**Background**

We supply robot arms to builders of automated cells, who put them between machine tools, conveyors and presses. They need a floor-standing six-axis industrial robot arm for handling, delivered with a gripper for motor cores. Many will later fit tools of their own.

**Goals**

- Carry 80 kg, tool included, centred at the tool face, at a reach of 2,230 mm from the vertical turning axis to the wrist centre.
- Bring the wrist centre to 2,500 mm above the floor.
- Serve stations all round, through a full circle, and fold up close in crowded cells.
- Accept off-centre tools that put 340 N m on the wrist's bending joint and 180 N m on the last joint.
- Turn at 120°/s or more in the three large joints and 200°/s in the wrist.
- Return to a point within 0.05 mm.
- Lift 10 kg cores by their bore, 50 to 55 mm wide, and keep hold if the air fails.

**Constraints**

- 1,500 a year; a middle-priced product, where cost counts but downtime counts more.
- At most 1,000 kg complete. What rests on the floor stays within 1 m square and takes M24 anchors.
- Tool face to ISO 9409-1-125-6-M10, with an 80 mm recess and a 10 mm pin.
- An existing separate cabinet supplies 400 V drive power and 24 V, 2.5 kW on average. Air is at 6 bar.
- Three shifts at 0 to 45 °C, in coolant mist and dust. Every joint holds its load without power.
- The wrist can be exchanged in the cell without taking the rest of the arm apart.
- The maker has machining, sheet-metal, welding and assembly shops, and regular suppliers of castings, forgings, extrusions, mouldings, gears, surface treatment and standard drive parts.

---

## What 80 kg at 2,230 mm asks

I split the reach into a 320 mm shoulder offset, an 870 mm lower arm and a forearm 1,015 mm long, set 225 mm above the elbow axis: 320 + 870 + √(1,015² + 225²) = 2,230 mm. The tool face lies 175 mm beyond the wrist centre.

At full stretch the load alone puts 80 × 9.81 × 2.085 = 1,636 N m on the shoulder (J2) and 80 × 9.81 × 1.215 = 954 N m on the elbow (J3). With the arm's own weight I estimate 4,000 and 1,580 N m. These two figures rule the design.

## A plain serial arm on a stand

| Choice | Taken | Alternative | Why it loses |
|---|---|---|---|
| Elbow drive | motor and reducer at the elbow | parallelogram driven from the shoulder | takes 48 kg off the elbow (about 410 N m at J2), but its bars come into line before 180°; this elbow swings 213° and folds close |
| Shoulder | larger reducer | balancing cylinder | 30 N m × 192 × 0.8 = 4,608 N m holds the arm without one, and nothing blocks the swing |
| Wrist motors | at the elbow, with shafts through the forearm | at the wrist | three 9 kg motors there add 27 × 9.81 × 1.04 = 275 N m to J3, which has 20 to spare |
| Height | welded riser, 525 mm | base on the floor | the wrist would reach only 450 + 870 + 1,040 = 2,360 mm |

The riser's foot is 820 mm square. J2's peak of 8,500 N m pulls 8,500 / (3 × 0.73) = 3.9 kN on each of three anchors.

## Six joints, two motor sizes

Each joint has a bought cycloidal reducer whose angular-contact bearings also carry the joint. One minute of arc at full reach is 0.65 mm, so ordinary planetary gearheads with several minutes of play are out.

| Axis | Total ratio | Motor gives, N m | Reducer rated, N m | Needed, N m | Speed, °/s |
|---|---|---|---|---|---|
| J1 | 141 | 3,384 | 2,400 | acceleration only | 170 |
| J2 | 192 | 4,608 | 4,900 | 4,000 | 125 |
| J3 | 150 | 3,600 | 1,600 | 1,580 | 160 |
| J4 | 102 | 571 | 490 | 340 and the wrist's weight | 230 |
| J5 | 102 | 569 | 410 | 340 and its own weight | 230 |
| J6 | 66 | 370 | 245 | 180 | 350 |

The large motors give 30 N m and the wrist motors 8 N m. I take 80 % efficiency for J1 to J3 and 70 % for the wrist. All have brakes; J2's holds 35 × 192 = 6,720 N m. A ratio of 171 would turn J2 faster, at 140°/s, but give only 4,104 N m, and an off-centre load asks 4,200.

## A full circle with a hard stop

A fixed stop would cost J1 the width of stop and dog. Here the dog under the turret pushes a slider 48 mm to either side, so J1 turns ±180° and is caught at about 183°. J1's peak of 6,000 N m puts 24 kN on the dog, 83 mm below its root: 24,000 × 83 / (26 × 40² / 6) = 287 MPa. The S355 yields at about 335, so a harder strike bends a dog held by four screws and not a casting.

## Three drives through one forearm

Two tubes and a solid shaft run one inside the other. The wrist motors sit 84 mm off the forearm's axis. The closest pair is 2 × 84 × sin 52° = 132.4 mm apart, which leaves 2.4 mm between bodies 130 mm across. Module 2 gears of 28 and 56 teeth fit the 84 mm.

Bevels turn J5. J6 goes on through mitres and three small spur gears in the wrist's cheek. The price is coupling: J5 and J6 motors must also turn when an earlier wrist axis moves, and the controller compensates.

## Iron below, aluminium above

The lower arm is a ductile iron box, 180 × 121 mm with 11 mm walls at mid-length. J2's peak bends it to about 30 MPa, so stiffness rules, not strength.

The elbow housing and forearm are aluminium. In iron, even a plain 108 mm tube with 9 mm walls over the forearm's 505 mm would add 6.2 kg and 31 N m at J3, more than is left. Load and wrist bend the aluminium tube to (620 + 240) N m / 64 cm³ = 13 MPa. The wrist castings return to iron: gears fill their inside, so stiffness has to come from the material.

| Pieces | Material | Process and what it asks |
|---|---|---|
| Base, turret, lower arm, wrist body, tilting housing | ductile iron | sand cast with cores; draft, then bored seats |
| Elbow housing, forearm | aluminium A356 | the same; the M10 and M12 screws that carry the arm reach about two diameters into it |
| Riser | S235 | laser-cut and welded; four seats milled afterwards |
| Motor plate | S235 | laser-cut, pilots milled |
| Spur gears | 16MnCr5 | hobbed, case-hardened, bores ground |
| Long and cross shafts | 42CrMo4 | turned, seats ground |
| Bearing cartridges, idler bush, collars | C45 | turned and ground |
| Guards, elbow cover, valve bracket | DC01; harness guard S355 | laser-cut and bent; inside radius of one thickness |
| Encoder caps, 9,000 a year | PC-ABS | injection moulded, 4° draft on the dome |
| Wrist cover, gripper adapter | 6061-T6 | turned |
| Gripper frame; fingers | 6061-T6; S355 | laser-cut, seats milled |

At 1,500 a year patterns pay, while welded arms would need jigs, stress relief and more machining each time. Motors, reducers, matched bevel pairs, bearings, seals and valves are bought.

## Harness, air and grease

The 40 mm trunk rises through a fixed tube of 72 mm bore on the J1 axis. From the turret a 34 mm harness goes on, clamped on both sides of J2 and J3, with a free loop at each. Shaft seals, O-rings and a gasket keep grease in the gear rooms and mist out of them.

The tool hose runs outside along the forearm. It is easy to replace, but allows only part of a turn on J4 and J6.

## A gripper that holds from inside

Two fingers enter the core and spread. Across their corners they measure 44 mm closed and 61 mm open. A core that could fall on someone asks for twice the grip that lifts it. A 10 kg core lifted at 1 g needs 196 N, so the gripper must give 2 × 196 / (2 × 0.15) = 1,307 N per jaw at a friction of 0.15. One with 950 N would reach only 1.45 times; this one gives 1,350 N and holds 405 N, 2.07 times the need. That bends the fingers to at most 1,350 × 115 / (25 × 16² / 6) = 146 MPa, so they are of S355. Check valves beside the gripper trap the air if supply fails.

## Building and servicing

The turret is built upside down with its reducer and base, because those screws point up, then set on the riser. Lower arm, elbow and forearm follow. The wrist is built on the bench with its two long shafts, whose keys slide into wheels that stay in the elbow. Eighteen M8 screws release it again; it needs 720 mm of free space in front and fresh grease.

## Check against the brief

| Target | Verdict |
|---|---|
| 80 kg at 2,230 mm | reach met; torque to be tested, with 15 % in hand at J2 and 1.3 % at J3 by estimate |
| Wrist at 2,500 mm | met: 525 + 450 + 870 + 1,040 = 2,885 mm |
| Full circle, folding | met: ±180° at J1, 213° at the elbow, less what the new buffers take there |
| 340 and 180 N m at the wrist | met by the wrist, rated 410 and 245, which leaves J5 70 N m for its own weight; open at J2, with 4,608 for an estimated 4,200 until the heavier elbow's weight is known; missed by J3 with 80 kg at full stretch |
| 120 and 200°/s | met: slowest 125 and 230 |
| 0.05 mm | to be tested; J1's spur gears alone have 0.2 / 90 / 47 × 2,230 = 0.11 mm of play at full reach, so points must be approached from one side or the pair set closer |
| Cores of 50 to 55 mm, 10 kg | bore met, by 44 to 61 mm across the fingers; grip not shown: 2.07 times the need where twice is asked, but at an assumed friction that coolant can lower; grip on wet cores and air failure to be tested, and if the grip falls short, the fingers need serrated tips or the gripper more force |
| 1,000 kg | met by estimate: 905 kg, which leaves 95 for the changes asked for here; to be weighed with them |
| 1 m square, M24 anchors | met: 820 mm, 26 mm holes |
| Tool face | met: bolts, recess, pin and a rim of 160 mm; one of 144 would save 0.4 kg, but tools could centre only in the recess |
| 2.5 kW average | to be tested |
| 0 to 45 °C, mist, three shifts | to be tested; the lives of reducers and bearings are still to be worked out for that duty |
| Holding without power | met: a brake on every motor, which holds 6,720 N m at J2 against 4,200, 5,250 at J3 against 1,780, over 800 at J4 and J5 against 340 and the wrist's weight, and 528 at J6 against 180 |
| Wrist exchange | met: eighteen screws, with 720 mm free in front |
| Middle price | not costed; needs suppliers' prices before release |

Weak spots that remain:

- An 80 kg load centred 258 mm ahead of the tool face asks about 4,200 N m of J2 and 1,780 of J3 at full stretch. J2 gives 4,608, but J3's continuous rating is 1,600, so such tools need a lower load or a steeper forearm until J3 has a reducer rated 2,000 N m. Still to be checked: that this reducer fits under the J6 motor, which is 10 mm from the elbow's drum, and that the heavier elbow stays within the 400 N m that J2 has to spare.
- I estimate 58 MPa alternating at the elbow housing's worst blend, against a handbook fatigue strength of about 60 for the sand-cast alloy in T6. It is the first piece to fatigue-test. If it broke, arm and load would fall, so the blend first needs a thicker wall and a larger radius, until the estimate is at most 30 MPa; J2 pays for the weight.
- The rubber at the stops is too thin to absorb a full-speed strike; the controller's limits must act first. In case they fail, J1 to J3 need buffers sized for the energy of the arm with 80 kg at full speed, which may cost J2 and J3 some swing. At J1's 170°/s the load alone brings 80 × (2.405 × 2.97)² / 2 = 2,041 J, which takes 85 mm at the dog's 24 kN where the rubber is 20 mm thick, so J1's whole stop must be larger and still let it pass 180°.
- The fitted gripper takes the last 10° off J5's downward swing. The controller must be limited to that, and to the hose's part turn on J4 and J6, while they are fitted.

The model that follows doesn't have the stronger elbow housing, the larger stop buffers and J3's larger reducer yet. The housing and the buffers hold up its release, since people could be hurt. The reducer holds it up too, since without it the arm misses what you asked.

design.py (build123d, millimetres) builds the pieces and their assembly, and ends with product, the parts list, where each made piece names the folder of its shop programs. Its other words: bodies: what moves as one, the first standing still; joins: how the copies of a body hold; joints: a tree, each at 0 in the pose drawn; stops: copies that meet at the end of a range; couples: gears, screws, belts and cables; followers: pushed along until they touch; cables: drawn only; order: each copy with the way it comes from, and how far; show: about six seconds of the product at work; stands: false if it is held, hung or bolted down; mounted: what a wall, door or bench holds; pushed: stays until it is moved on; yearly: how many are made in a year; spec: the ratings, loads, sizes and flows of such a product; drives: what moves each axis; tools: tool points with their payload; tolerances: datums, sizes and fits that matter, by piece. Part 1 of 5:

FILE: design.py
"""Six-axis handling robot, 80 kg payload and 2230 mm reach, on a welded riser, with a gripper for motor cores."""

import math
from collections import namedtuple
from functools import cache

from build123d import *


# ---- Axes. Base and turret count from the mounting face, the lower arm from J2, elbow and forearm from J3, the wrist from its centre.
SHOULDER_X, SHOULDER_Z = 320, 450
ARM_L, ELBOW_OFFSET, FOREARM_L, FLANGE_X = 870, 225, 1015, 175
POSE = {"J1": 42, "J2": -44, "J3": -35, "J4": 0, "J5": -9, "J6": 0}
# J3 is given against the lower arm
RANGE = {"J1": (-180, 180), "J2": (-90, 155), "J3": (-88, 125), "J4": (-360, 360), "J5": (-125, 125), "J6": (-360, 360)}

# ---- Fits and standard parts
SLIP, LEAD, EDGE_BREAK = 0.04, 0.8, 0.5  # play of a spigot, lead-in chamfer, chamfer of a cut edge that a hand meets
# Interference of a hub, of a key (P9), and of a bearing ring that turns under its load; a ring that stands is a push fit (H7) between shoulders
PRESS, SNUG, JOURNAL = 0.03, 0.02, 0.01
RING_FIT, RING_PLAY = 0.015, 0.1  # interference of an outer ring that turns (N6), and a ring's play between its two stops
DRAFT, DRILL_POINT = 2, 140
PITCH = {4: 0.7, 5: 0.8, 6: 1, 8: 1.25, 10: 1.5, 12: 1.75, 16: 2, 20: 2.5}
CLEAR = {4: 4.5, 5: 5.5, 6: 6.6, 8: 9, 10: 11, 12: 13.5, 16: 17.5, 20: 22}
HEAD = {4: (7, 3), 5: (8.5, 4), 6: (10, 5), 8: (13, 6), 10: (16, 8), 12: (18, 10), 16: (24, 14), 20: (30, 17)}  # ISO 4762, all of class 12.9: head, socket
NUT = {4: (7, 3.2), 5: (8, 4.7), 6: (10, 5.2), 8: (13, 6.8)}  # ISO 4032: across flats, height
WASHER = {5: (5.3, 15, 2), 8: (8.4, 23, 4), 12: (13, 35, 5)}  # DIN 7349 for M5, DIN 6340 for the others
PLAIN_WASHER, SEAL_WASHER = (13, 24, 2.5), (12.7, 19, 1.5)  # for M12: ISO 7089, and a bonded seal
SHIM = {12: (18, 0.3), 19: (26, 0.3), 30: (42, 0.3), 50: (62, 1)}  # DIN 988 by bore: outside, and the mean of the thicknesses that are picked at assembly
KEY = {4: (4, 2.5, 1.8), 5: (5, 3, 2.3), 6: (6, 3.5, 2.8), 8: (7, 4, 3.3), 10: (8, 5, 3.3)}  # DIN 6885 by width: height, depth in the shaft, depth in the hub
BEARING = {"6001": (12, 28, 8), "6902": (15, 28, 7), "6805": (25, 37, 7), "6808": (40, 52, 7), "6206": (30, 62, 16), "6010": (50, 80, 16), "6819": (95, 120, 13)}
BETWEEN_SHAFTS = ("6902", "6805", "6808")  # both rings turn and are tight, so these have radial play C4; the others have C3
SEALED = ("6001",)  # these part the cheek's grease from that of its neighbours
NEEDLE_BORE, NEEDLE_CUP, NEEDLE_W, NEEDLE_WALL = 17, 23, 12, 1  # HK1712
SNAP_RING = {25: (24, 1.2, 1.75), 40: (38.5, 1.5, 2.3)}  # type SW by shaft: groove, thickness, breadth
SEAL = {45: (62, 8), 50: (72, 8), 80: (100, 10)}  # DIN 3760 by shaft: outside, width
SQUEEZE = 0.14  # share of a seal's section
CORD, GROOVE_W, GROOVE_H = 2.5, 3.4, 2  # O-rings
GASKET_T, GASKET_GAP = 1, 0.8
NIPPLE_D, NIPPLE_PITCH, PLUG_L = 10, 1, 8  # DIN 71412 A and DIN 906
MARK_L, MARK_W, MARK_T, MARK_LINE = 30, 10, 1.5, (0.15, 0.3)  # zero marks; width and depth of their line

# ---- Riser
RISER_H, RISER_PLATE, RISER_FOOT, RISER_TOP = 525, 25, 820, 560
COLUMN, COLUMN_T, GUSSET_AT, GUSSET_TOP, GUSSET_FOOT = 400, 10, 150, 70, 130
ANCHOR_AT, ANCHOR_D, RISER_VENT = 365, 26, 200
RISER_FOOT_R, RISER_TOP_R = 20, 15
RISER_EDGE = 1.5  # chamfer on the plates' rims, of which the milled seats leave 0.5
RISER_TOP_T, RISER_SEAT = 24, 156  # four seats are milled to one level after welding, from here outward

# ---- Base
FOOT, FOOT_T, FOOT_BOLT = 540, 30, (240, 190)
SOLE, SOLE_AT, SOLE_H = 96, 212, 3
BASE_H, BASE_R, BASE_WALL, BASE_ROOF = 180, 195, 12, 152
RIDGE_X, RIDGE_Y, RIDGE_H = 135, 236, 135
BOX_BACK, BOX_Y, BOX_H, BOX_PAD_Z = -420, 160, 195, 118
BOX_BLOCK_X, BOX_BLOCK_Z, BOX_BLOCK_W = -326, 172, 46
PANEL_W, PANEL_H, PANEL_Z, PANEL_T, PANEL_R = 304, 160, 100, 4, 8
TUBE_D, TUBE_BORE, TUBE_FLANGE, TUBE_FLANGE_T, TUBE_TOP = 80, 72, 128, 6, 396  # the inserts of the base's connectors pass the bore
# The J1 stop slides across the base's rear, so that the dog can pass 180 degrees from either side before it is caught
SLIDER_X, SLIDER_Z, SLIDER_TRAVEL, SLIDER_PLAY = -252, 119, 48, 0.5
SLIDER_L, SLIDER_BAR, SLIDER_FOOT, SLIDER_NOSE = 70, 45, 10, (30, 26)
BUFFER_L, BUFFER_T, KEEPER_L, KEEPER_W, KEEPER_T = 20, 12, 242, 84, 6

# ---- Turret
DISC_Z, DISC_R, DISC_T, RIM_HOLE_R = 255, 225, 25, 208
LIP_W, LIP_H, LIP_ANGLES = 20, 16, (-32, -10)  # the disc's rim is deeper under the hood
REAR_PAD_R, REAR_PAD_Z, REAR_PAD_ANGLE = 191, 288, 188
J1_MOTOR_Y, J1_MOTOR_Z, MOTOR_PAD = -120, 402, 180
J1_FACE, J1_SEAT_R, J1_SEAT_H, J1_WHEEL_Z, J1_BEARING_Z = 175, 196, 2, 325, 352
RING_R, RING_Y, J2_SEAT = 187, 30, 50
TURRET_EDGE = 1.5  # chamfer that is cast on the edges that a hand meets
HOOD = [(SHOULDER_X, SHOULDER_Z, 160, 134), (150, 360, 62, 56), (240, 312, 54, 40)]  # x, z, radius at the root and at the far end
HOOD_ROOM = [(SHOULDER_X, SHOULDER_Z, 126), (172, 380, 42), (245, 335, 35)]
HOOD_RIM = Plane((315, -52, 578), z_dir=(-0.17, 1, -0.22))
RING_BOSS_R, RING_BOSSES = 166, (124, 79, 34, -11, -56)
SIDE_PAD_X, SIDE_PAD_Y, SIDE_PAD_Z = 89, -182, 306
FRONT_PAD, CHIN_PAD = (442, -66, 462), (268, -131, 298)
DOG_X, DOG_H, DOG_W, DOG_T = 248, 108, 26, 40
DOG_FLANGE_L, DOG_FLANGE_W, DOG_FLANGE_T, DOG_ROOT_R, DOG_FLANK_R = 86, 50, 16, 6, 3
GUARD_W, GUARD_Y, GUARD_H, GUARD_TOP, GUARD_FOOT, GUARD_T = 152, -29, 241, 77, 103, 4
# The sleeved harness: all 15 leads through J1 (810 mm2, 64 % full), and the 11 that go on to the elbow (530 mm2, 58 %)
TRUNK_D, HARNESS_D, GROMMET_Y, GROMMET_D = 40, 34, 12, 52

# ---- Lower arm
J2_FACE, J3_FACE, HUB_WALL = 150, 140, 22
ARM_PARTING = 135
BEAM = [(70, 128, 98, 180), (170, 106, 111, 218), (260, 93, 122, 239), (435, 90, 125, 246), (610, 90, 123, 239), (720, 92, 112, 216), (820, 102, 96, 176)]  # along, half width, near and far face
BEAM_WALL, ARM_BOSS_Y, ARM_GATE = 11, 117, (48, 14)
ARM_BOSSES = [(-64, 526), (-28, 492), (-28, 444), (-64, 408)]
ARM_CLAMPS, ARM_CLAMP_Y = (200, 700), 244
ARM_WINDOWS, WINDOW_L, WINDOW_W = (310, 590), 130, 56
J2_BLOCK_ANGLE, J2_BLOCK_R, J2_BLOCK_W, J2_BLOCK_Y, J3_BLOCK = 25, 216, 60, 40, (-42, 682, 92)
PAD_L, PAD_W, ELBOW_PAD_W, PAD_T = 34, 32, 22, 4
OVERTRAVEL = 3  # degrees from the end of a range to its stop
J3_LUG_R, J3_LUG_Y, J3_LUG_ANGLE, J3_EAR_W, LUG_PAD_W = (142, 212), 100, 26, 36, 18

# ---- Elbow and forearm
DRUM_R, DRUM_END_R, DRUM_Y, J3_SEAT = 150, 116, 80, 55
NOSE_X, NOSE_Z, CHEEK_Y = 252, 38, -60
WEB_Y, WEB_R, WEB_BLEND = 4, 8, 24  # a web behind the J3 motor's seat ties the cheek to the drum
SADDLE_Y, SADDLE_BLEND = 48, 12  # beyond the motor plate it rises onto the drum's rim
CROSS_WALL_T, CORE_WINDOWS, CORE_WINDOW_D = 20, [(196, 36), (196, 92)], 32  # a wall in line with the drum's end closes the cheek to a box
WRIST_MOTOR_X, CASE_X, CASE_FLANGE_T, CASE_END, ELBOW_FACE = 103, 119, 18, 194, 258
WRIST_MOTOR_ANGLES = {"J4": 128, "J5": -128, "J6": 0}  # about the forearm, from the far side
J4_BEARING_X = 200
JOINT_D, JOINT_BOLT_R, JOINT_T, JOINT_SPIGOT = 250, 105, 20, 150
TOP_PAD_Z, STRAP_Y, STRAP_X, STRAP_T = 365, -128, (134, 243), 3
FOREARM_D, FOREARM_WALL, FOREARM_END, BELL_D = 108, 9, 763, 176
FOREARM_BOSSES, FOREARM_BOSS_H = (405, 580), 70
COVER_Y, COVER_T = -165, 2
BRACKET_X, BRACKET_W, BRACKET_H, BRACKET_T = (40, 340), 110, 80, 3
HOSE_D, REGULATOR_AT = 20, (324, 8)
AIR_TUBE, FITTING_L, SENSOR_LEAD, SIGNAL_PLUG_L = 8, 10, 4, 40
CLAMPS = {"Hose clamp": (HOSE_D, 24), "Lead clamp": (24, 28), "Harness clamp": (HARNESS_D, 28), "Trunk clamp": (TRUNK_D, 32)}  # P-clips: bore, and from screw to bore
TIE_W, TIE_T = 4.8, 1.3
LEAD_PAIR = [(0, 0, 6), (-9, 0, 3)]  # a large motor's power and encoder lead, side by side
LEAD_BUNDLE_R = 8  # the six leads of the wrist motors lie on this circle

# ---- Wrist
J4_FACE, WRIST_FLANGE_D, WRIST_FLANGE_X = -208, 155, -180
NECK_D, NECK_W, NECK_H, HEAD_R, HEAD_Y = 90, 86, 76, 56, 46
FORK_GAP, CHEEK_R, CHEEK_OUT, CHEEK_FLOOR, SIDE_COVER_T = 3, 38, 105, 68, 4
J6_FACE, TILT_FACE = 162, 120
CHEEK_POCKET_W, CHEEK_POCKET_R = 54, 9
CARTRIDGE_W, CARTRIDGE_CORNERS, CARTRIDGE_T, CARTRIDGE_SCREW = 51, 68, 8, 21  # its square flange
CARTRIDGE_D, CARTRIDGE_TRACK, CARTRIDGE_Y, IDLER_SPIGOT, J5_PILOT = 46, 45, (30, CHEEK_FLOOR + CARTRIDGE_T), 24, 78
BUSH_W, BUSH_T, BUSH_SCREW = 32, 4, 20  # the idler bush's flange lies between those of the cartridges
COLLAR_D, COLLAR_T = 17, 3  # spaces the idler's inner rings, and lies between the first mitre and its bearing
WRIST_COVER_D, WRIST_COVER_RIM, WRIST_COVER_H = 168, 17, 21
TOOL_D, TOOL_CIRCLE, TOOL_RECESS, TOOL_PIN = 160, 125, 80, 10  # ISO 9409-1-125-6-M10

# ---- Gears and shafts
MODULE, PRESSURE_ANGLE = 2, 20
# Taken off each tooth. The bevels are set by shims. The five meshes of J6 leave 1.6 minutes of arc at the flange, the two of J5 0.3
BACKLASH = {"J1": 0.1, "wrist": 0.06, "cheek": 0.04, "bevel": 0.03}
J1_TEETH, WRIST_TEETH, CHEEK_TEETH = (30, 90), (28, 56), (22, 21)
WRIST_CENTRES = MODULE * sum(WRIST_TEETH) / 2
IDLER_X = MODULE * sum(CHEEK_TEETH) / 2
Bevel = namedtuple("Bevel", "module teeth mate face front back hub bore key seat", defaults=(None,))  # front and back count from the cone's apex
# All four mitres, the cheek gears and the J5 bevel gear are 0.02 tight (N5 on m5): a mitre's fit alone carries 28 N m at the least, against 23 at J6's peak
MITRE_SEAT = 30
MITRE = Bevel(2.5, 16, 16, 8, 16, MITRE_SEAT - SHIM[12][1], 22, 12 - JOURNAL, 4)
# Each long shaft has two bearings close behind its bevel: the J6 shaft in the J5 shaft, and that in the wrist body.
# At rated torque the mitre tilts 2 minutes of arc (5 at the peak), and the J6 shaft bows 0.03 at most in its gap of 1
J6_BEARING_AT, NEEDLE_AT, J5_BEARING_AT, J5_BEARING_SPAN = MITRE_SEAT + COLLAR_T, 80, 62, 60
J5_PINION = Bevel(3, 17, 24, 10, 31, J5_BEARING_AT - SHIM[30][1], 39, 30 - SNUG, 4, "6902")
J5_CROWN = Bevel(3, 24, 17, 10, 24, 44 - SHIM[19][1], 36, 19 - JOURNAL, 6)
# The teeth run from start to end along the hub; journal is the bearing on the hub, seat the one in the toothed end
Spur = namedtuple("Spur", "teeth start end length hub bore key backlash journal seat", defaults=(None, None))
J1_PINION = Spur(J1_TEETH[0], 0, 24, 69, 48, 32, 10, BACKLASH["J1"])
J1_WHEEL = Spur(J1_TEETH[1], 0, 20, 20, 0, 100 - PRESS, 8, BACKLASH["J1"])
END_PINION = Spur(WRIST_TEETH[0], 0, 12, 42, 36, 19, 6, BACKLASH["wrist"])
MID_PINION = Spur(WRIST_TEETH[0], 15, 27, 42, 36, 19, 6, BACKLASH["wrist"])
# The three wheels run one in the other and stay in the elbow: a screwed plate closes each outer ring's seat, and a snap ring holds each inner ring.
# The wrist's two shafts slide into them on their keys
WHEEL_GAP, HUB_END = 5, 4
WHEEL_PLATE_D, WHEEL_PLATE_T, WHEEL_PLATE_LAP, WHEEL_SCREW_R = 86, 4, 1.5, 37
J4_WHEEL = Spur(WRIST_TEETH[1], 31, 41, 41, 62, 47, 4, BACKLASH["wrist"], seat="6808")
J5_WHEEL = Spur(WRIST_TEETH[1], 26, 36, 36, 43, 30, 4, BACKLASH["wrist"], "6808", "6805")  # its bore passes the anvil for the 6805's inner ring, and the spread snap ring
J6_WHEEL = Spur(WRIST_TEETH[1], 16, 26, 34, 28, 15, 5, BACKLASH["wrist"], "6805")
CHEEK_GEAR = Spur(CHEEK_TEETH[0], 2, 16, 16, 20, 12 - JOURNAL, 4, BACKLASH["cheek"])
IDLER_GEAR = Spur(CHEEK_TEETH[1], 0, 19, 19, 0, 25, 0, BACKLASH["cheek"], seat="6001")
Shaft = namedtuple("Shaft", "start steps bore keys screws")  # steps: diameter, end; keys: width, length, middle, on diameter; screws: how many ends are tapped
J4_SHAFT = Shaft(284, [(47 - SLIP, 314), (54, 799), (50 + JOURNAL, 815), (47 + PRESS, 832)], 38, [(6, 20, 298, 47), (4, 12, 824, 47)], 0)
J5_SHAFT = Shaft(J6_BEARING_AT + BEARING["6902"][2], [(30 + JOURNAL, J5_BEARING_AT + J5_BEARING_SPAN + BEARING["6206"][2]), (34, 831), (J5_WHEEL.bore - SLIP, 857)], 20,
                 [(4, 16, 52, 30), (4, 20, 845, J5_WHEEL.bore)], 0)
J6_SHAFT = Shaft(16.5, [(12 + JOURNAL, J6_BEARING_AT + 0.2), (15 + JOURNAL, J5_SHAFT.start), (NEEDLE_BORE, NEEDLE_AT + NEEDLE_W + 3), (18, 857), (15 - SLIP, 891)], 0,
                 [(4, 12, 23.5, 12), (5, 22, 877, 15)], 1)
CROSS_SHAFT = Shaft(16.5, [(12 + JOURNAL, CARTRIDGE_Y[0] + 8), (15, CARTRIDGE_Y[1] - 8), (12 + JOURNAL, CARTRIDGE_Y[1] + 15.5)], 0, [(4, 12, 23.5, 12), (4, 12, CARTRIDGE_Y[1] + 8, 12)], 2)

# ---- Servo motors: the flange face is z = 0, the shaft points down, the plugs face +x
Motor = namedtuple("Motor", "across length flange circle screw pilot shaft shoulder tip key key_l end_screw rotor stack brake socket seams")
LARGE = Motor(174, 204, 18, 200, 12, 114.3, 32, 10, 78, 10, 50, 12, 104, (30, 126), (142, 186), 176, (52, 156))
SMALL = Motor(130, 158, 12, 145, 8, 110, 19, 25, 58, 6, 20, 8, 66, (26, 98), (112, 142), 62, (34, 98))
PILOT_H = 3.5
PILOT_SEAT = PILOT_H + GROOVE_H  # an O-ring lies under each pilot
MOTOR_SEAL = {LARGE: (40, 55, 7), SMALL: (27, 42, 7)}  # the oil seal in each pilot, DIN 3760
PLATE_T, PLATE_BORE, PLATE_SCREW_R = 8, 76, 85
CAP_W, CAP_H, CAP_WALL, CAP_FOOT, CAP_SCREW, CAP_DRAFT = 88, 36, 2.5, 3, 37, 4
CAP_PLINTH, CAP_RIB, CAP_WELL = 12, 2, 9.6  # a pair of ribs slopes down to each corner and closes round its screw
ENCODER_Z, ENCODER_R = 14, 36
PLUG_GUARD_X, PLUG_GUARD_L, PLUG_GUARD_W, PLUG_GUARD_H, PLUG_GUARD_FOOT, PLUG_GUARD_T = 66, 26, 52, 36, 16, 1.5
STAY_T, STAY_W, STAY_DROP, STAY_ARCH = 2, 88, 42, 60
STAY_BOSS_D, STAY_BOSS_Y, STAY_BOSS_Z = 15, 52, 180  # the bosses stand inside the way of the motor's screws

# ---- Cycloidal reducers: the carrier's face is z = 0, the input side is up
Reducer = namedtuple("Reducer", "ratio rated kg carrier length bore sun planets body flange spigot levels case_bolts carrier_bolts")
REDUCER = {  # levels: where case, flange and spigot begin, and the case's end; bolts: size, radius, number
    "J1": Reducer(47, 2400, 58, 300, 97, 102, 100, 14, 390, 390, 330, (7, 53, 80, 99), (12, 179, 16), (16, 122, 12)),
    "J2": Reducer(192, 4900, 57, 230, 112, 52, 50, 14, 276, 328, 276, (8, 72, 100, 116), (12, 152, 24), (16, 90, 15)),
    "J3": Reducer(150, 1600, 24, 180, 104, 52, 50, 12, 214, 260, 214, (8, 61, 85, 103), (10, 119, 16), (12, 72, 15)),
    "J4": Reducer(51, 490, 7.5, 124, 60, 46, 44, 8, 144, 176, 144, (6, 22, 44, 58), (8, 80.5, 16), (8, 53, 18)),
    "J5": Reducer(36, 410, 5.5, 110, 46, 26, 24, 7, 132, 168, 132, (3, 30, 44, 46), (8, 75, 20), (6, 45, 12)),
    "J6": Reducer(33, 245, 4.5, 116, 38, 22, 20, 5, 126, 152, 126, (2, 18, 42, 49), (6, 69.5, 12), (6, 48, 12)),
}
ECCENTRIC, INPUT_BEARING, INPUT_END = 1.2, (8, 12), 5
# To each side of the tool's axis on J5. Those of J6 leave out the cheek's gear pocket, so that every hole is blind
CASE_BOLT_ANGLES = {"J5": (*range(24, 109, 12), 151, 163), "J6": range(30, 151, 24)}

# ---- O-rings between faces, by their bore
# Each grease chamber has a nipple and, at its far end, a plugged outlet: J1, J2, J3, the forearm with J4 and J5, the cheek's gears, and J6.
FACE_RING = {"J1": 145, "J2": 109, "J3": 82, "J4": 82, "J5": 100, "motor": 109, "wrist motor": 105, "cable tube": 82, "forearm": 145, "wrist cover": 127}

# ---- Gripper: counts from the tool flange's face
ADAPTER_T, ADAPTER_L, ADAPTER_NECK = 14, 50, 84
ADAPTER_SLOT, ADAPTER_NOSE, TONGUE_L = 18, 60, 11  # the frame's milled tongue fits the slot and carries J6's torque
FRAME_HEAD, FRAME_T, FRAME_LEG, FRAME_DROP = 130, 20, 90, 215
GRIPPER_X = ADAPTER_L + FRAME_HEAD / 2
GRIPPER_L, GRIPPER_W, GRIPPER_H, GRIPPER_SCREW = 148, 76, 62, 28
JAW_IN, JAW_L, JAW_W, JAW_STROKE, JAW_SCREWS = 2, 46, 24, 10, (28, 40)
GRIPPER_DOWEL, JAW_DOWELS = 15, (9, 19)
FINGER_L, FINGER_FOOT, FINGER_T, FINGER_W = 145, 18, 16, 25
VALVE_Y, VALVE_L, VALVE_H, VALVE_SCREW = -150, 96, 60, 41


# ================================================================ Features
Drilling = namedtuple("Drilling", "face at d depth thread tap pitch seat ream sink", defaults=(0, 0, 0, None, False, 0))
Boring = namedtuple("Boring", "face at d depth fit", defaults=(True,))
UP = (Align.CENTER, Align.CENTER, Align.MIN)
WAYS = {"+X": (1, 0, 0), "-X": (-1, 0, 0), "+Y": (0, 1, 0), "-Y": (0, -1, 0), "+Z": (0, 0, 1), "-Z": (0, 0, -1)}


def side(way, x=0, y=0, z=0):
    """The plane through a point that looks the given way."""
    return Plane((x, y, z), x_dir=(0, 1, 0) if way[1] == "X" else (1, 0, 0), z_dir=WAYS[way])


def polar(r, angle, centre=(0, 0)):
    return centre[0] + r * math.cos(math.radians(angle)), centre[1] + r * math.sin(math.radians(angle))


def circle_of(r, count, start=None):
    return [polar(r, (180 / count if start is None else start) + 360 * k / count) for k in range(count)]


def corners(x, y):
    return [(x, y), (-x, y), (-x, -y), (x, -y)]


def tapped(face, at, size, deep, through=False):
    """Tapped holes; deep is the thread's length, or the wall's if they go through."""
    pitch = PITCH[size]
    tap = deep + 2.5 * pitch * through
    return Drilling(face, at, round(size - pitch + 0.01, 1), tap + (0 if through else 2.5 * pitch), size, tap, pitch)


def cleared(face, at, size, wall, seat=None):
    """Clearance holes; seat is a counterbore's diameter and depth."""
    return Drilling(face, at, CLEAR[size], wall + 1, seat=seat)


def dowel_holes(face, at, d, depth, play=0):
    """Reamed holes: a dowel is pressed into one piece, and has play in the other."""
    return Drilling(face, at, d + play, depth, ream=True)


def countersunk(holes):
    """Holes that stay open to the hand have their mouths broken."""
    return holes._replace(sink=(holes.thread or round(holes.d)) + 2 * EDGE_BREAK)


def far_mouths(holes, wall):
    """The same where they come out behind a wall of this thickness."""
    face = Plane(holes.face.offset(-wall).origin, holes.face.x_dir, -holes.face.z_dir)
    return Drilling(face, [(x, -y) for x, y in holes.at], holes.d, 2, sink=countersunk(holes).sink)


def grease_way(face, depth):
    return Drilling(face, [(0, 0)], NIPPLE_D - NIPPLE_PITCH, depth, NIPPLE_D, PLUG_L + 2, NIPPLE_PITCH)


def turned(outline, plane=Plane.XY):
    """A body of revolution about the plane's normal, from corners (radius, height) or (radius, height, fillet)."""
    with BuildPart() as part:
        revolve(Plane(plane.origin, plane.x_dir, -plane.y_dir) * rounded(outline), Axis(plane.origin, plane.z_dir))
    return part.part


def rounded(outline):
    """A polygon from corners (x, y) or (x, y, fillet)."""
    points = [p[:2] for k, p in enumerate(outline) if p[:2] != outline[k - 1][:2]]
    turn = sum(a[0] * b[1] - a[1] * b[0] for a, b in zip(points, points[1:] + points[:1]))
    with BuildSketch() as sketch:
        Polygon(*(points if turn > 0 else points[::-1]), align=None)
        for x, y, radius in (p for p in outline if len(p) == 3):
            fillet(sketch.vertices().sort_by_distance((x, y, 0))[0], radius)
    return sketch.sketch


def wrapped(circles):
    """The outline that a band takes round circles (x, y, radius), listed counter-clockwise."""
    runs = []
    for a, b in zip(circles, circles[1:] + circles[:1]):
        angle = math.degrees(math.atan2(b[1] - a[1], b[0] - a[0]) - math.acos((a[2] - b[2]) / math.dist(a[:2], b[:2])))
        runs.append((polar(a[2], angle, a), polar(b[2], angle, b), angle))
    with BuildSketch() as sketch:
        with BuildLine():
            for k, (start, end, angle) in enumerate(runs):
                before = runs[k - 1]
                ThreePointArc(before[1], polar(circles[k][2], before[2] + (angle - before[2]) % 360 / 2, circles[k]), start)
                Line(start, end)
        make_face()
    return sketch.sketch


def ring(outer, inner, start, end, plane=Plane.XY):
    return turned([(inner / 2, start), (outer / 2, start), (outer / 2, end), (inner / 2, end)], plane)


def chamfered(d, start, end, edge):
    """One side of a round's outline with both ends chamfered; a bore's edge is negative."""
    return [(d / 2 - edge, start), (d / 2, start + abs(edge)), (d / 2, end - abs(edge)), (d / 2 - edge, end)]


def boss(face, d, height, draft=6):
    """A round cast boss whose top lies on the face."""
    return turned([(0, 0), (d / 2, 0, 2), (d / 2 + height * math.tan(math.radians(draft)), -height), (0, -height)], face)


def pad(face, length, width, height, corner=6, draft=DRAFT, edge=2):
    """An oblong cast pad whose top lies on the face."""
    with BuildPart() as part:
        for depth in (0, height):
            grow = depth * math.tan(math.radians(draft))
            with BuildSketch(face.offset(-depth)):
                RectangleRounded(length + 2 * grow, width + 2 * grow, corner + grow)
        loft(ruled=True)
        if edge:
            fillet(part.faces().sort_by(Axis(face.origin, face.z_dir))[-1].edges(), edge)
    return part.part


def mark_pad(face, height):
    return pad(face, MARK_L + 6, MARK_W + 6, height, corner=3, edge=1)


def gate_section(wide, high):
    return rounded([(sign * x, sign * y) for sign in (1, -1) for x, y in ((wide / 2 - 1, -high / 2), (wide / 2, 0), (wide / 2 - 1, high / 2))])


def shifted(face, x, y, turn=0):
    return Plane(face.location * Pos(x, y) * Rot(0, 0, turn))


def cutters(cuts):
    """What the listed bores and holes take away."""
    bodies = []
    for cut in cuts:
        r = cut.d / 2
        if isinstance(cut, Boring):
            outline = [(0, 0), *([(r + LEAD, 0), (r, -LEAD)] if cut.fit else [(r, 0)]), (r, -cut.depth), (0, -cut.depth)]
        else:
            mouth = [(0, 0), (r, 0)]
            if cut.thread:
                mouth = [(0, 0), (cut.thread / 2, 0), (cut.thread / 2, -cut.tap), (r, -cut.tap)]
            if cut.seat:
                mouth = [(0, 0), (cut.seat[0] / 2, 0), (cut.seat[0] / 2, -cut.seat[1]), (r, -cut.seat[1])]
            if cut.sink:
                mouth[1:2] = [(cut.sink / 2, 0), (mouth[1][0], mouth[1][0] - cut.sink / 2)]
            outline = [*mouth, (r, -cut.depth), (0, -cut.depth - r / math.tan(math.radians(DRILL_POINT / 2)))]
        body = turned(outline)
        bodies += [cut.face.location * Pos(*at) * body for at in cut.at]
    return bodies


def machine(*cuts):
    """Takes bores and holes out of the part that is being built."""
    add(cutters(cuts), mode=Mode.SUBTRACT)


def case_bolts(axis):
    if axis in CASE_BOLT_ANGLES:
        return [polar(REDUCER[axis].case_bolts[1], sign * angle) for sign in (1, -1) for angle in CASE_BOLT_ANGLES[axis][::sign]]
    return circle_of(*REDUCER[axis].case_bolts[1:])


def carrier_bolts(axis):
    _, r, count = REDUCER[axis].carrier_bolts
    if axis == "J5":  # through the carrier's three posts
        return [polar(r, 60 + 120 * post + 15 * (k - 1.5)) for post in range(3) for k in range(4)]
    if axis == "J4":
        return [polar(r, 120 * group + 16 * (k - 2.5)) for group in range(3) for k in range(6)]
    return circle_of(r, count, 0 if count % 2 else None)


def motor_bolts(motor, centre=(0, 0)):
    return [(centre[0] + x, centre[1] + y) for x, y in circle_of(motor.circle / 2, 4)]


CENTRE = [(0, 0)]


# ================================================================ Riser
FOOT_BOLTS = corners(*FOOT_BOLT) + corners(*FOOT_BOLT[::-1])
COLUMN_H = RISER_H - RISER_PLATE - RISER_TOP_T
FOOT_DOWELS = [(SOLE_AT, SOLE_AT), (SOLE_AT, -SOLE_AT)]
RISER_THREADS = tapped(side("+Z", z=RISER_TOP_T), FOOT_BOLTS, 20, RISER_TOP_T, through=True)
RISER_MOUTHS = far_mouths(RISER_THREADS, RISER_TOP_T)
RISER_DOWELS = dowel_holes(RISER_THREADS.face, FOOT_DOWELS, 12, RISER_TOP_T + 1)
RISER_FIXTURE = Drilling(side("+Z", z=RISER_PLATE), circle_of(RISER_TOP / 2 - 30, 4, 0), 8, RISER_PLATE + 1)
RISER_DRAINS = RISER_FIXTURE._replace(at=corners(GUSSET_AT, GUSSET_AT))  # they drain the column, and hold the foot on the mill
ANCHOR_HOLES = Boring(RISER_FIXTURE.face, corners(ANCHOR_AT, ANCHOR_AT) + circle_of(ANCHOR_AT, 4, 0), ANCHOR_D, RISER_PLATE)


def make_riser_foot():
    with BuildPart() as part:
        with BuildSketch():
            RectangleRounded(RISER_FOOT, RISER_FOOT, RISER_FOOT_R)
        extrude(amount=RISER_PLATE)
        chamfer(part.faces().sort_by(Axis.Z)[-1].edges(), RISER_EDGE)
        machine(ANCHOR_HOLES, RISER_DRAINS)
    return part.part


def make_riser_top():
    with BuildPart() as part:
        with BuildSketch():
            RectangleRounded(RISER_TOP, RISER_TOP, RISER_TOP_R)
            Circle(RISER_VENT / 2, mode=Mode.SUBTRACT)
        extrude(amount=RISER_PLATE)
        chamfer([edge for face in part.faces().filter_by(Plane.XY) for edge in face.outer_wire().edges()], RISER_EDGE)
        with BuildSketch(RISER_THREADS.face):
            with Locations(corners(RISER_TOP / 2, RISER_TOP / 2)):
                RectangleRounded(RISER_TOP - 2 * RISER_SEAT, RISER_TOP - 2 * RISER_SEAT, 10)
        extrude(amount=RISER_PLATE - RISER_TOP_T, mode=Mode.SUBTRACT)
        machine(RISER_FIXTURE, RISER_THREADS, RISER_DOWELS)
        machine(RISER_MOUTHS)
    return part.part


def make_riser_wall():
    with BuildPart() as part:
        Box(COLUMN - COLUMN_T, COLUMN_H, COLUMN_T, align=Align.MIN)
        chamfer(part.faces().sort_by(Axis.Z)[-1].edges().sort_by(Axis.X)[0], EDGE_BREAK)  # the column's corner
    return part.part


GUSSET_EDGE = [(GUSSET_FOOT, 0), (GUSSET_FOOT, 20), (GUSSET_TOP, COLUMN_H)]  # the side that isn't welded
GUSSET_OUTLINE = [(0, 12), (12, 0), *GUSSET_EDGE, (12, COLUMN_H), (0, COLUMN_H - 12)]


def make_riser_gusset():
    with BuildPart() as part:
        extrude(rounded(GUSSET_OUTLINE), COLUMN_T)
        chamfer([edge for edge in part.edges().filter_by(Plane.XY) if edge.bounding_box().min.X > GUSSET_TOP / 2], EDGE_BREAK)
    return part.part


# ================================================================ Base
PANEL_FACE = side("-X", BOX_BACK, 0, PANEL_Z)
PANEL_SCREWS = corners(PANEL_W / 2 - 10, PANEL_H / 2 - 10) + [(0, PANEL_H / 2 - 10), (0, 10 - PANEL_H / 2)]
DUCT_TOP = side("+Z", -235, 0, RIDGE_H - 15)
TUBE_SCREWS = circle_of(TUBE_FLANGE / 2 - 11, 4)
KEEPER_FACE = shifted(side("+Z", z=SLIDER_Z + SLIDER_FOOT + SLIDER_PLAY), SLIDER_X, 0, 90)
CLAMP_SCREW = (-CLAMPS["Trunk clamp"][1], 9 - KEEPER_W / 2)  # this screw of the keeper's goes through, and its nut holds the trunk clamp
KEEPER_SCREWS = corners(*CLAMP_SCREW) + corners(KEEPER_L / 2 - 17, CLAMP_SCREW[1])
SLIDEWAY = (SLIDER_L + 2 * (SLIDER_TRAVEL + BUFFER_L), SLIDER_BAR + 2 * SLIDER_PLAY, 9)  # length, width, corner
DUCT_ROOF = DUCT_TOP.origin.Z - BASE_WALL
BASE_MARK = side("+Y", 0, BASE_R + 6, BASE_H - 14)
BASE = {
    "carrier seat": Boring(side("+Z", z=BASE_H), CENTRE, REDUCER["J1"].carrier, BASE_H - J1_FACE),
    "tube seat": Boring(side("-Z", z=BASE_ROOF), CENTRE, TUBE_D + 2, J1_FACE - BASE_ROOF + 1),
    "tube O-ring": Boring(side("-Z", z=BASE_ROOF), CENTRE, TUBE_D + 2 + 2 * GROOVE_W, GROOVE_H, False),
    "carrier bolts": cleared(side("+Z", z=J1_FACE), carrier_bolts("J1"), 16, J1_FACE - BASE_ROOF),
    "foot bolts": cleared(side("+Z", z=FOOT_T), FOOT_BOLTS, 20, FOOT_T, seat=(40, 2)),
    "dowels": dowel_holes(side("-Z"), FOOT_DOWELS, 12, FOOT_T + 1, SLIP),
    "keeper screws": tapped(KEEPER_FACE, KEEPER_SCREWS[1:], 8, KEEPER_FACE.origin.Z - DUCT_ROOF, through=True),
    "clamp screw": cleared(KEEPER_FACE, [CLAMP_SCREW], 8, KEEPER_FACE.origin.Z - DUCT_ROOF),
    "earth": tapped(DUCT_TOP, [(-30, -134)], 6, BASE_WALL, through=True),
    "fixture holes": countersunk(Drilling(side("+Z", z=FOOT_T), corners(130, 254), 8, FOOT_T)),
    "tube screws": tapped(side("-Z", z=BASE_ROOF), TUBE_SCREWS, 6, 12),
    "panel screws": tapped(PANEL_FACE, PANEL_SCREWS, 6, 12),
    **{f"fork holes {way}": countersunk(tapped(side(way, 0, sign * (RIDGE_Y + 2), 85), [(-90, 0), (90, 0)], 12, 18, through=True)) for way, sign in (("+Y", 1), ("-Y", -1))},
    **{f"box pad {way}": countersunk(tapped(side(way, BOX_BACK + 26, sign * (BOX_Y + 8), BOX_PAD_Z), [(0, -30), (0, 30)], 8, 10)) for way, sign in (("+Y", 1), ("-Y", -1))},
}


def base_form(inset, floor):
    """Drum, fork ridges and connector box, drawn in by inset."""
    lean = math.tan(math.radians(DRAFT))
    top = BASE_ROOF + 4 if inset else BASE_H
    box = [(BOX_BACK + 1.5 * inset, SOLE_H + inset), (-150, SOLE_H + inset), (-150, RIDGE_H - 15 - inset), (-290 - inset / 2, RIDGE_H - 15 - inset, 20),
           (-355 - inset / 2, BOX_H - inset, 20 - inset), (BOX_BACK + 1.5 * inset, BOX_H - inset)]
    with BuildPart() as connector_box:
        extrude(Plane.XZ * rounded(box), BOX_Y + 10, both=True)
        extrude(Plane.YZ * rounded([(inset - BOX_Y - BOX_H * lean, -1), (BOX_Y + BOX_H * lean - inset, -1), (BOX_Y - inset, BOX_H + 1), (inset - BOX_Y, BOX_H + 1)]),
                2 * BOX_BACK, mode=Mode.INTERSECT)
        fillet([e for e in connector_box.edges() if abs(e.center().Y) > BOX_Y / 2 and e.bounding_box().min.Z > RIDGE_H / 2], 6)
    with BuildPart() as part:
        add(turned([(0, floor), (BASE_R + 14 - inset, floor), (BASE_R - inset, top, 8 if inset else 3), (0, top)]))
        add(pad(side("+Z", z=RIDGE_H - inset), 2 * (RIDGE_X - inset), 2 * (RIDGE_Y - 4 - inset), RIDGE_H - inset - floor, corner=22 - inset, edge=8))
        add(connector_box.part)
    return part.part


@cache
def base_skin():
    with BuildPart() as part:
        add(pad(side("+Z", z=FOOT_T), FOOT - 2, FOOT - 2, FOOT_T - SOLE_H, corner=45, edge=4))
        add([pad(side("-Z", *at), SOLE, SOLE, SOLE_H, corner=30, edge=0) for at in corners(SOLE_AT, SOLE_AT)])
        add(base_form(0, SOLE_H))
        fillet(part.edges(Select.NEW), 3)
        for way in ("+Y", "-Y"):
            holes = BASE[f"fork holes {way}"]
            add([pad(shifted(holes.face, *at), 36, 60, 12) for at in holes.at])
            fillet(part.edges(Select.NEW), 2)
        add([pad(BASE[f"box pad {way}"].face, 28, 92, 10) for way in ("+Y", "-Y")])
        add(pad(KEEPER_FACE, KEEPER_L, KEEPER_W, 14, corner=10, edge=0))
        add(pad(side("+Z", BOX_BLOCK_X, 0, BOX_BLOCK_Z), BOX_BLOCK_W, BOX_BLOCK_W, BOX_BLOCK_W, corner=4))
        add(mark_pad(BASE_MARK, 10))
    return part.part


@cache
def base_room():
    with BuildPart() as part:
        add(base_form(BASE_WALL, -10))
        add(turned([(0, BASE_ROOF), (142, BASE_ROOF), (150, BASE_ROOF + 8), (0, BASE_ROOF + 8)]), mode=Mode.SUBTRACT)
        with BuildSketch(PANEL_FACE.offset(10)):
            RectangleRounded(PANEL_W - 40, PANEL_H - 40, 12)
        extrude(amount=-32)
    return part.part


def make_base():
    with BuildPart() as part:
        add(base_skin())
        add(base_room(), mode=Mode.SUBTRACT)
        with BuildSketch(KEEPER_FACE):
            RectangleRounded(*SLIDEWAY)
        extrude(amount=-SLIDER_FOOT - SLIDER_PLAY, mode=Mode.SUBTRACT)
        machine(*BASE.values())
    return part.part


def make_stop_slider():
    with BuildPart() as part:
        Box(SLIDER_L, SLIDER_BAR, SLIDER_FOOT, align=UP)
        with BuildSketch():
            RectangleRounded(*SLIDER_NOSE, 3)
        extrude(amount=SLIDER_BAR)
    return part.part


def make_stop_keeper():
    with BuildPart() as part:
        with BuildSketch():
            RectangleRounded(KEEPER_L, KEEPER_W, 10)
            RectangleRounded(SLIDER_NOSE[0] + 2 * SLIDER_TRAVEL + BUFFER_L, SLIDER_NOSE[1] + 3, 3, mode=Mode.SUBTRACT)
            with Locations(KEEPER_SCREWS):
                Circle(CLEAR[8] / 2, mode=Mode.SUBTRACT)
        extrude(amount=KEEPER_T)
    return part.part


BUFFER_OUTLINE = [(0, -SLIDEWAY[1] / 2, 2), (BUFFER_L, -SLIDEWAY[1] / 2, SLIDEWAY[2]), (BUFFER_L, SLIDEWAY[1] / 2, SLIDEWAY[2]), (0, SLIDEWAY[1] / 2, 2)]


def make_stop_buffer():  # one is bonded into each end of the slideway, under the keeper
    with BuildPart() as part:
        extrude(rounded(BUFFER_OUTLINE), BUFFER_T)
    return part.part


def make_zero_mark():
    """A pair is stuck on across each joint, line to line, when the robot is first calibrated."""
    with BuildPart() as part:
        with BuildSketch():
            RectangleRounded(MARK_L, MARK_W, 1)
        extrude(amount=MARK_T)
        with Locations((0, 0, MARK_T - MARK_LINE[1])):
            Box(MARK_LINE[0], MARK_W, MARK_LINE[1], align=UP, mode=Mode.SUBTRACT)
    return part.part


TUBE_L, TUBE_SEAT = TUBE_TOP - BASE_ROOF, TUBE_D / 2 + 1 - SLIP / 2
TUBE_OUTSIDE = [(TUBE_D / 2 - 0.2, -TUBE_FLANGE_T), (TUBE_D / 2 - 0.2, 0), (TUBE_SEAT, 0), (TUBE_SEAT, 20), (TUBE_D / 2, 22), (TUBE_D / 2, TUBE_L - 4), (TUBE_D / 2 - 1.5, TUBE_L)]
TUBE_INSIDE = chamfered(TUBE_BORE, -TUBE_FLANGE_T, TUBE_L, -2)


def make_cable_tube():
    return turned(TUBE_OUTSIDE + TUBE_INSIDE[::-1])


def make_tube_flange():
    with BuildPart() as part:
        with BuildSketch():
            Circle(TUBE_FLANGE / 2)
            Circle(TUBE_D / 2, mode=Mode.SUBTRACT)
            with Locations(TUBE_SCREWS):
                Circle(3.5, mode=Mode.SUBTRACT)
        extrude(amount=TUBE_FLANGE_T)
    return part.part


# Two heavy-duty connector housings of size 10B (holes 83 x 32), the battery case, two air inlets and earth screw
PANEL_CONNECTORS, CONNECTOR_HOLES, CONNECTOR_CUTOUT = [(-105, 0), (-45, 0)], (16, 41.5), (35, 65)
BATTERY_AT, BATTERY_W, BATTERY_L, BATTERY_SCREW = (75, 0), 78, 68, 45
AIR_INLETS, EARTH_AT, BULKHEAD_D = [(2, 42), (2, 2)], (2, -35), 16
CELL_D, CELL_L = 34.2, 61.5  # IEC LR20
PANEL = {
    "connector screws": tapped(side("+Z", z=PANEL_T), [(x + u, y + v) for x, y in PANEL_CONNECTORS for u, v in corners(*CONNECTOR_HOLES)], 4, PANEL_T, through=True),
    "battery screws": tapped(side("+Z", *BATTERY_AT, PANEL_T), corners(BATTERY_SCREW, BATTERY_SCREW), 4, PANEL_T, through=True),
    "earth": tapped(side("+Z", z=PANEL_T), [EARTH_AT], 6, PANEL_T, through=True),
}


def make_connector_panel():
    with BuildPart() as part:
        with BuildSketch():
            RectangleRounded(PANEL_W, PANEL_H, PANEL_R)
            with Locations(PANEL_SCREWS):
                Circle(3.5, mode=Mode.SUBTRACT)
            with Locations(PANEL_CONNECTORS):
                RectangleRounded(*CONNECTOR_CUTOUT, 2, mode=Mode.SUBTRACT)
            with Locations(BATTERY_AT):
                RectangleRounded(BATTERY_W + 1, BATTERY_W + 1, 10, mode=Mode.SUBTRACT)
            with Locations(AIR_INLETS):
                Circle(BULKHEAD_D / 2 + 0.25, mode=Mode.SUBTRACT)
        extrude(amount=PANEL_T)
        chamfer(part.faces().sort_by(Axis.Z)[-1].outer_wire().edges(), EDGE_BREAK)
        machine(*PANEL.values())
    return part.part


# ================================================================ Turret
def shoulder(way, y):
    return side(way, SHOULDER_X, y, SHOULDER_Z)


J1_PAD = side("+Z", 0, J1_MOTOR_Y, J1_MOTOR_Z)
GUARD_SCREWS, DOG_SCREWS = [(-62, -8), (-36, 56), (36, 56), (62, -8)], corners(30, 13)
TURRET_MARKS = [side("+Y", 0, DISC_R + 3, DISC_Z + 12), shifted(shoulder("-Y", RING_Y), *polar(RING_R - 11, 90 - J2_BLOCK_ANGLE), -J2_BLOCK_ANGLE)]
RIM_HOLES = tapped(side("+Z", z=DISC_Z + DISC_T), [polar(RIM_HOLE_R, angle) for angle in range(45, 316, 15) if angle not in (240, 300)], 8, DISC_T, through=True)
TURRET = {
    "J1 spigot": Boring(side("-Z", z=DISC_Z), CENTRE, REDUCER["J1"].spigot, 21),
    "J1 bearing": Boring(side("-Z", z=J1_BEARING_Z - 3), CENTRE, BEARING["6819"][1], 17),  # floats; the centre gear stands on the bearing in its reducer
    "tube seal": Boring(side("-Z", z=J1_BEARING_Z + 15), CENTRE, SEAL[80][0], 11),
    "bearing relief": Boring(side("-Z", z=J1_BEARING_Z + 14), CENTRE, 112, 1, False),
    "tube way": Boring(side("+Z", z=J1_MOTOR_Z), CENTRE, TUBE_D + 4, 26, False),
    "J1 pilot": Boring(J1_PAD, CENTRE, LARGE.pilot, PILOT_SEAT),
    "J2 spigot": Boring(shoulder("+Y", J2_SEAT), CENTRE, REDUCER["J2"].spigot, 18),
    "J2 pilot": Boring(shoulder("-Y", 0), CENTRE, LARGE.pilot, PILOT_SEAT),
    "J2 seal": Boring(shoulder("-Y", PILOT_SEAT), CENTRE, SEAL[50][0], 8.5),
    "J1 bolts": tapped(side("-Z", z=DISC_Z), case_bolts("J1"), 12, 21),
    "dog screws": tapped(side("-Z", DOG_X, 0, DISC_Z), DOG_SCREWS, 12, 22),
    "rim holes": countersunk(RIM_HOLES),
    "rim holes, below": far_mouths(RIM_HOLES, DISC_T - J1_SEAT_H),
    "J1 motor": tapped(J1_PAD, motor_bolts(LARGE), 12, 24),
    "guard screws": tapped(side("+Z", z=J1_MOTOR_Z), GUARD_SCREWS, 6, 12),
    "J2 bolts": tapped(shoulder("+Y", J2_SEAT), case_bolts("J2"), 12, 21),
    "J2 motor": tapped(shoulder("-Y", 0), motor_bolts(LARGE), 12, 19, through=True),
    "ring bosses": countersunk(tapped(shoulder("-Y", 18), [polar(RING_BOSS_R + 4, angle) for angle in RING_BOSSES], 10, J2_SEAT - 18, through=True)),
    "side pads": countersunk(tapped(side("-Y", 0, SIDE_PAD_Y, SIDE_PAD_Z), [(sign * SIDE_PAD_X + k, 0) for sign in (-1, 1) for k in (-17, 17)], 8, 12)),
    "front pad": countersunk(tapped(side("-Y", *FRONT_PAD), [(4, -30), (4, 30)], 8, 12)),
    "chin pad": countersunk(tapped(side("-Y", *CHIN_PAD), [(-28, 0), (28, 0)], 8, 12)),
    "rear pad": tapped(shifted(side("+Z", z=REAR_PAD_Z), *polar(REAR_PAD_R, REAR_PAD_ANGLE), REAR_PAD_ANGLE), [(0, -15), (0, 15)], 6, 14),
    "grease": grease_way(side("-Y", 0, -190, 314), 62),
    "J1 outlet": grease_way(side("+Z", -100, 0, 370), 24),
    "J2 outlet": grease_way(shifted(shoulder("-Y", 0), 0, 102), 22),
}


def j2_stop(sign, r):
    """A point of the face that the lower arm's stop pad meets behind (-1) or in front (1)."""
    angle = 90 - J2_BLOCK_ANGLE - RANGE["J2"][sign > 0] - sign * OVERTRAVEL
    return polar(J2_BLOCK_W / 2 + PAD_T, angle - sign * 90, polar(r, angle, (SHOULDER_X, SHOULDER_Z)))

@cache
def turret_skin():
    top = DISC_Z + DISC_T
    with BuildPart() as motor_pad:
        add(pad(J1_PAD, MOTOR_PAD, MOTOR_PAD, 20, corner=18, edge=0))
        chamfer(motor_pad.faces().filter_by(Plane.XY).edges(), TURRET_EDGE)
    with BuildPart() as hood:  # shields the J2 motor and ties the shoulder ring to the disc
        loft([Plane.XZ.offset(-RING_Y - 2) * wrapped([c[:3] for c in HOOD]), Plane.XZ.offset(165) * wrapped([(x, z, r) for x, z, _, r in HOOD])], ruled=True)
        split(bisect_by=HOOD_RIM)
        fillet(hood.faces().filter_by(HOOD_RIM).edges() + hood.faces().sort_by(Axis.Y)[-1].edges(), 6)
    with BuildPart() as part:
        add(turned([(0, DISC_Z), (J1_SEAT_R, DISC_Z), (J1_SEAT_R + J1_SEAT_H, DISC_Z + J1_SEAT_H), (DISC_R - TURRET_EDGE, DISC_Z + J1_SEAT_H), (DISC_R, DISC_Z + J1_SEAT_H + TURRET_EDGE), (DISC_R - 1, top, 4),
                    (192, top, 10), (166, 308, 30), (120, 358, 25), (80, 364, 10), (78, J1_MOTOR_Z - TURRET_EDGE), (78 - TURRET_EDGE, J1_MOTOR_Z), (0, J1_MOTOR_Z)]))
        add(turned([(0, -126), (76, -126), (66, -100, 30), (62, -30, 14), (78, -16), (0, -16)], shifted(J1_PAD, 0, 0, 90)))
        fillet(part.edges(Select.NEW), 5)
        add(motor_pad.part)
        add(hood.part)
        add(turned([(0, 10), (150, 10), (164, RING_Y, 8), (RING_R, RING_Y, 5), (RING_R, J2_SEAT - TURRET_EDGE), (RING_R - TURRET_EDGE, J2_SEAT), (0, J2_SEAT)], shoulder("+Y", 0)))
        # A rib behind the ring and one under it carry the lugs that the lower arm's stop block meets.
        rear, front = [(*j2_stop(-1, 238), 6), (84, 392, 6), (60, 388), (60, 310)], [(204, 256), (230, 214, 10), (*j2_stop(1, 238), 3)]
        for rib, head in ((rear + [(170, 310), j2_stop(-1, 150)], rear + [(140, 310), (116, 440, 60), j2_stop(-1, 200)]),
                          (front + [j2_stop(1, 172), (204, 320)], front + [j2_stop(1, 200), (240, 264, 60), (216, 277), (204, 277)])):
            for outline, y, free_side in ((rib, 28, 0), (head, 48, -1)):
                with BuildPart(mode=Mode.PRIVATE) as layer:
                    extrude(Plane.XZ.offset(-y) * rounded(outline), -20)
                    chamfer(layer.faces().sort_by(Axis.Y)[free_side].edges(), TURRET_EDGE)
                add(layer.part)
        add([pad(shifted(shoulder("-Y", 18), *polar(RING_BOSS_R, angle), angle), 34, 30, 16, corner=5, draft=6) for angle in RING_BOSSES])
        add([pad(side("-Y", sign * SIDE_PAD_X, SIDE_PAD_Y, SIDE_PAD_Z - 8), 60, 44, 95, draft=0) for sign in (-1, 1)])
        add(pad(shifted(TURRET["grease"].face, 0, -10), 34, 56, 40, corner=10))
        fillet(part.edges(Select.NEW), 4)
        add(boss(TURRET["J1 outlet"].face, 22, 16))
        add(pad(TURRET["rear pad"].face, 18, 48, 12))
        lip = [(DISC_R - LIP_W, DISC_Z + 4), (DISC_R - LIP_W + 1, DISC_Z - LIP_H, 4), (DISC_R - 1, DISC_Z - LIP_H, 4), (DISC_R - 0.5, DISC_Z + 4)]
        revolve(Rot(0, 0, LIP_ANGLES[0]) * (Plane.XZ * rounded(lip)), Axis.Z, LIP_ANGLES[1] - LIP_ANGLES[0])
        add(pad(side("-Y", *FRONT_PAD), 34, 92, 24, corner=10))
        add(pad(side("-Y", *CHIN_PAD), 92, 32, 30, corner=10))
        add(pad(TURRET["dog screws"].face, DOG_FLANGE_L, DOG_FLANGE_W, 4, edge=0))
        add(pad(side("-Z", DOG_X, 3, DISC_Z + 1), DOG_FLANGE_L + 4, DOG_FLANGE_W + 10, 36, corner=8, edge=TURRET_EDGE))
        add(mark_pad(TURRET_MARKS[0], 10))
    return part.part


def hood_mouth(grow):
    """The hood's opening, grown by so much, where the chamfer of its lip has that size."""
    level = HOOD_RIM.offset(TURRET_EDGE - grow)
    with BuildPart() as part:
        extrude(Plane.XZ * wrapped([(x, z, r + grow) for x, z, r in HOOD_ROOM]), 170)
        split(bisect_by=level)
    return part.faces().filter_by(level)[0]


@cache
def turret_room():
    with BuildPart() as lip:  # its chamfer stops short of the two pads
        loft([hood_mouth(-TURRET_EDGE), hood_mouth(2 * TURRET_EDGE)], ruled=True)
        add([pad(side("-Y", *at).offset(10), *size, 50, corner=12, draft=0, edge=0) for at, size in ((FRONT_PAD, (40, 98)), (CHIN_PAD, (98, 38)))], mode=Mode.SUBTRACT)
    with BuildPart() as hood:
        extrude(Plane.XZ.offset(-4) * wrapped(HOOD_ROOM), 170)
        fillet(hood.faces().sort_by(Axis.Y)[-1].edges(), 3)
        add(lip.part)
        add(turned([(0, 0), (115, 0), (121, -6), (0, -6)], shoulder("-Y", 0)), mode=Mode.SUBTRACT)
        add(pad(side("-Y", *FRONT_PAD), 34, 92, 24, corner=10, draft=-DRAFT, edge=0), mode=Mode.SUBTRACT)
        add(pad(side("-Y", *CHIN_PAD).offset(1), 92, 32, 31, corner=10, draft=-DRAFT, edge=0), mode=Mode.SUBTRACT)
    with BuildPart() as part:
        add(turned([(0, DISC_Z - 10), (157, DISC_Z - 10), (156, 296, 10), (108, J1_BEARING_Z - 3, 10), (38, J1_BEARING_Z - 3), (38, J1_MOTOR_Z + 10), (0, J1_MOTOR_Z + 10)]))
        add(turned([(0, 10), (47, 10), (47, -108, 10), (0, -108)], shifted(J1_PAD, 0, 0, 90)))
        add(hood.part)
        add(turned([(0, -10), (29, -10), (29, 19), (122, 19, 5), (124, J2_SEAT + 10), (0, J2_SEAT + 10)], shoulder("+Y", 0)))
    return part.part


def make_turret():
    with BuildPart() as part:
        add(turret_skin())
        add(turret_room(), mode=Mode.SUBTRACT)
        machine(*TURRET.values())
    return part.part


DOG_HOLES = cleared(side("+Y", z=DOG_FLANGE_W / 2), DOG_SCREWS, 12, DOG_FLANGE_T)


def dog_outline(stock=0):
    leg, end, under = DOG_W / 2, DOG_FLANGE_L / 2, -DOG_FLANGE_T - stock
    return rounded([(-end, stock), (-end, under), (-leg, under, DOG_ROOT_R), (-leg, -DOG_H, 4), (42, -DOG_H, 10), (42, DOG_W - DOG_H, 10), (leg, DOG_W - DOG_H, 12),
                    (leg, under, DOG_ROOT_R), (end, under), (end, stock)])


def make_stop_dog():
    """In one piece with its flange. J1's peak torque puts 290 MPa on its root, which yields at 335: struck at speed it bends, spares screws and castings, and is renewed."""
    with BuildPart() as part:
        extrude(dog_outline(), DOG_FLANGE_W)
        with BuildSketch(side("+X", 0, -DOG_FLANGE_T - DOG_H / 2, DOG_FLANGE_W / 2)):
            with GridLocations(0, 2 * DOG_T, 1, 2):
                RectangleRounded(DOG_H, DOG_T, DOG_FLANK_R)
        extrude(amount=DOG_FLANGE_L, both=True, mode=Mode.SUBTRACT)
        machine(DOG_HOLES)
    return part.part


def folded(line, thickness, width):
    """A strip bent along a line of corners in the XZ plane, with an inside radius of one thickness; the metal lies left of the line."""
    ways = [Vector(b[0] - a[0], b[1] - a[1]).normalized() for a, b in zip(line, line[1:])]
    near, far = [], []
    for k, (x, z) in enumerate(line):
        a, b = ways[max(k - 1, 0)], ways[min(k, len(ways) - 1)]
        shift, left = Vector(-a.Y - b.Y, a.X + b.X) * (thickness / (1 + a.dot(b))), a.cross(b).Z
        near.append((x, z, *([(2 if left > 0 else 1) * thickness] if left else [])))
        far.append((x + shift.X, z + shift.Y, *([(1 if left > 0 else 2) * thickness] if left else [])))
    with BuildPart() as part:
        extrude(Plane.XZ * rounded(near + far[::-1]), width / 2, both=True)
    return part.part


GUARD_LINE = [(GUARD_TOP, GUARD_H), (0, GUARD_H), (0, 0), (GUARD_FOOT, 0)]


def guard_keyhole():
    """The grommet's hole is open to the foot's edge, so that the guard slides on round the finished harness."""
    with BuildSketch() as sketch:
        Circle(GROMMET_D / 2)
        Rectangle(GUARD_FOOT, TRUNK_D + 1, align=(Align.MIN, Align.CENTER))
    return sketch.sketch


def make_harness_guard():
    with BuildPart() as part:
        add(folded(GUARD_LINE, GUARD_T, GUARD_W))
        with BuildSketch():
            with Locations((GROMMET_Y - GUARD_Y, 0)):
                add(guard_keyhole())
            with Locations([(y - GUARD_Y, x) for x, y in GUARD_SCREWS]):
                Circle(3.5)
        extrude(amount=GUARD_T, mode=Mode.SUBTRACT)
    return part.part


# ================================================================ Lower arm
HUBS = {"J2": (0, 190, J2_SEAT + 3, J2_FACE, 170), "J3": (ARM_L, 140, DRUM_Y + 3, J3_FACE, 130)}  # along, radius, rim, carrier's face, room
J2_BLOCK = shifted(side("-Y", y=J2_BLOCK_Y), *polar(J2_BLOCK_R, 90 - J2_BLOCK_ANGLE), -J2_BLOCK_ANGLE)
J3_BLOCK_FACE = side("-Y", J3_BLOCK[0], DRUM_Y + 3, J3_BLOCK[1])
J3_EAR_ANGLE = RANGE["J3"][1] + OVERTRAVEL + J3_LUG_ANGLE
J3_EAR = shifted(side("-Y", 0, DRUM_Y + 4, ARM_L), *polar(144.5, J3_EAR_ANGLE), J3_EAR_ANGLE)  # meets the elbow's lug when the forearm folds back
J3_MARK_ANGLE = 256
ARM_MARKS = [shifted(J2_BLOCK, 0, -14), shifted(side("-Y", 0, DRUM_Y + 3, ARM_L), *polar(176, J3_MARK_ANGLE), J3_MARK_ANGLE + 90)]
ARM = {"bosses": tapped(side("-Y", y=ARM_BOSS_Y), ARM_BOSSES, 8, 11),
       "harness clamps": tapped(side("+Y", y=ARM_CLAMP_Y), [(-CLAMPS["Harness clamp"][1], -along) for along in ARM_CLAMPS], 8, 14)}
for axis, (along, _, _, face, _) in HUBS.items():
    ARM[f"{axis} seat"] = Boring(side("-Y", 0, face - 5, along), CENTRE, REDUCER[axis].carrier, 5)
    ARM[f"{axis} bolts"] = cleared(side("+Y", 0, face + HUB_WALL, along), carrier_bolts(axis), REDUCER[axis].carrier_bolts[0], HUB_WALL)
    ARM[f"{axis} grease"] = grease_way(side("+Y", 0, face + HUB_WALL, along), HUB_WALL + 1)


def beam(rows, inset):
    with BuildPart() as part:
        sections = []
        for along, half, near, far in rows:
            flank = [(half - inset - 1, near + inset, 8), (half - inset, ARM_PARTING + inset), (half - inset - 5, far - inset, 20 - inset)]
            sections.append(Plane.XY.offset(along) * rounded(flank + [(-x, *rest) for x, *rest in flank[::-1]]))
        loft(sections)
    return part.part
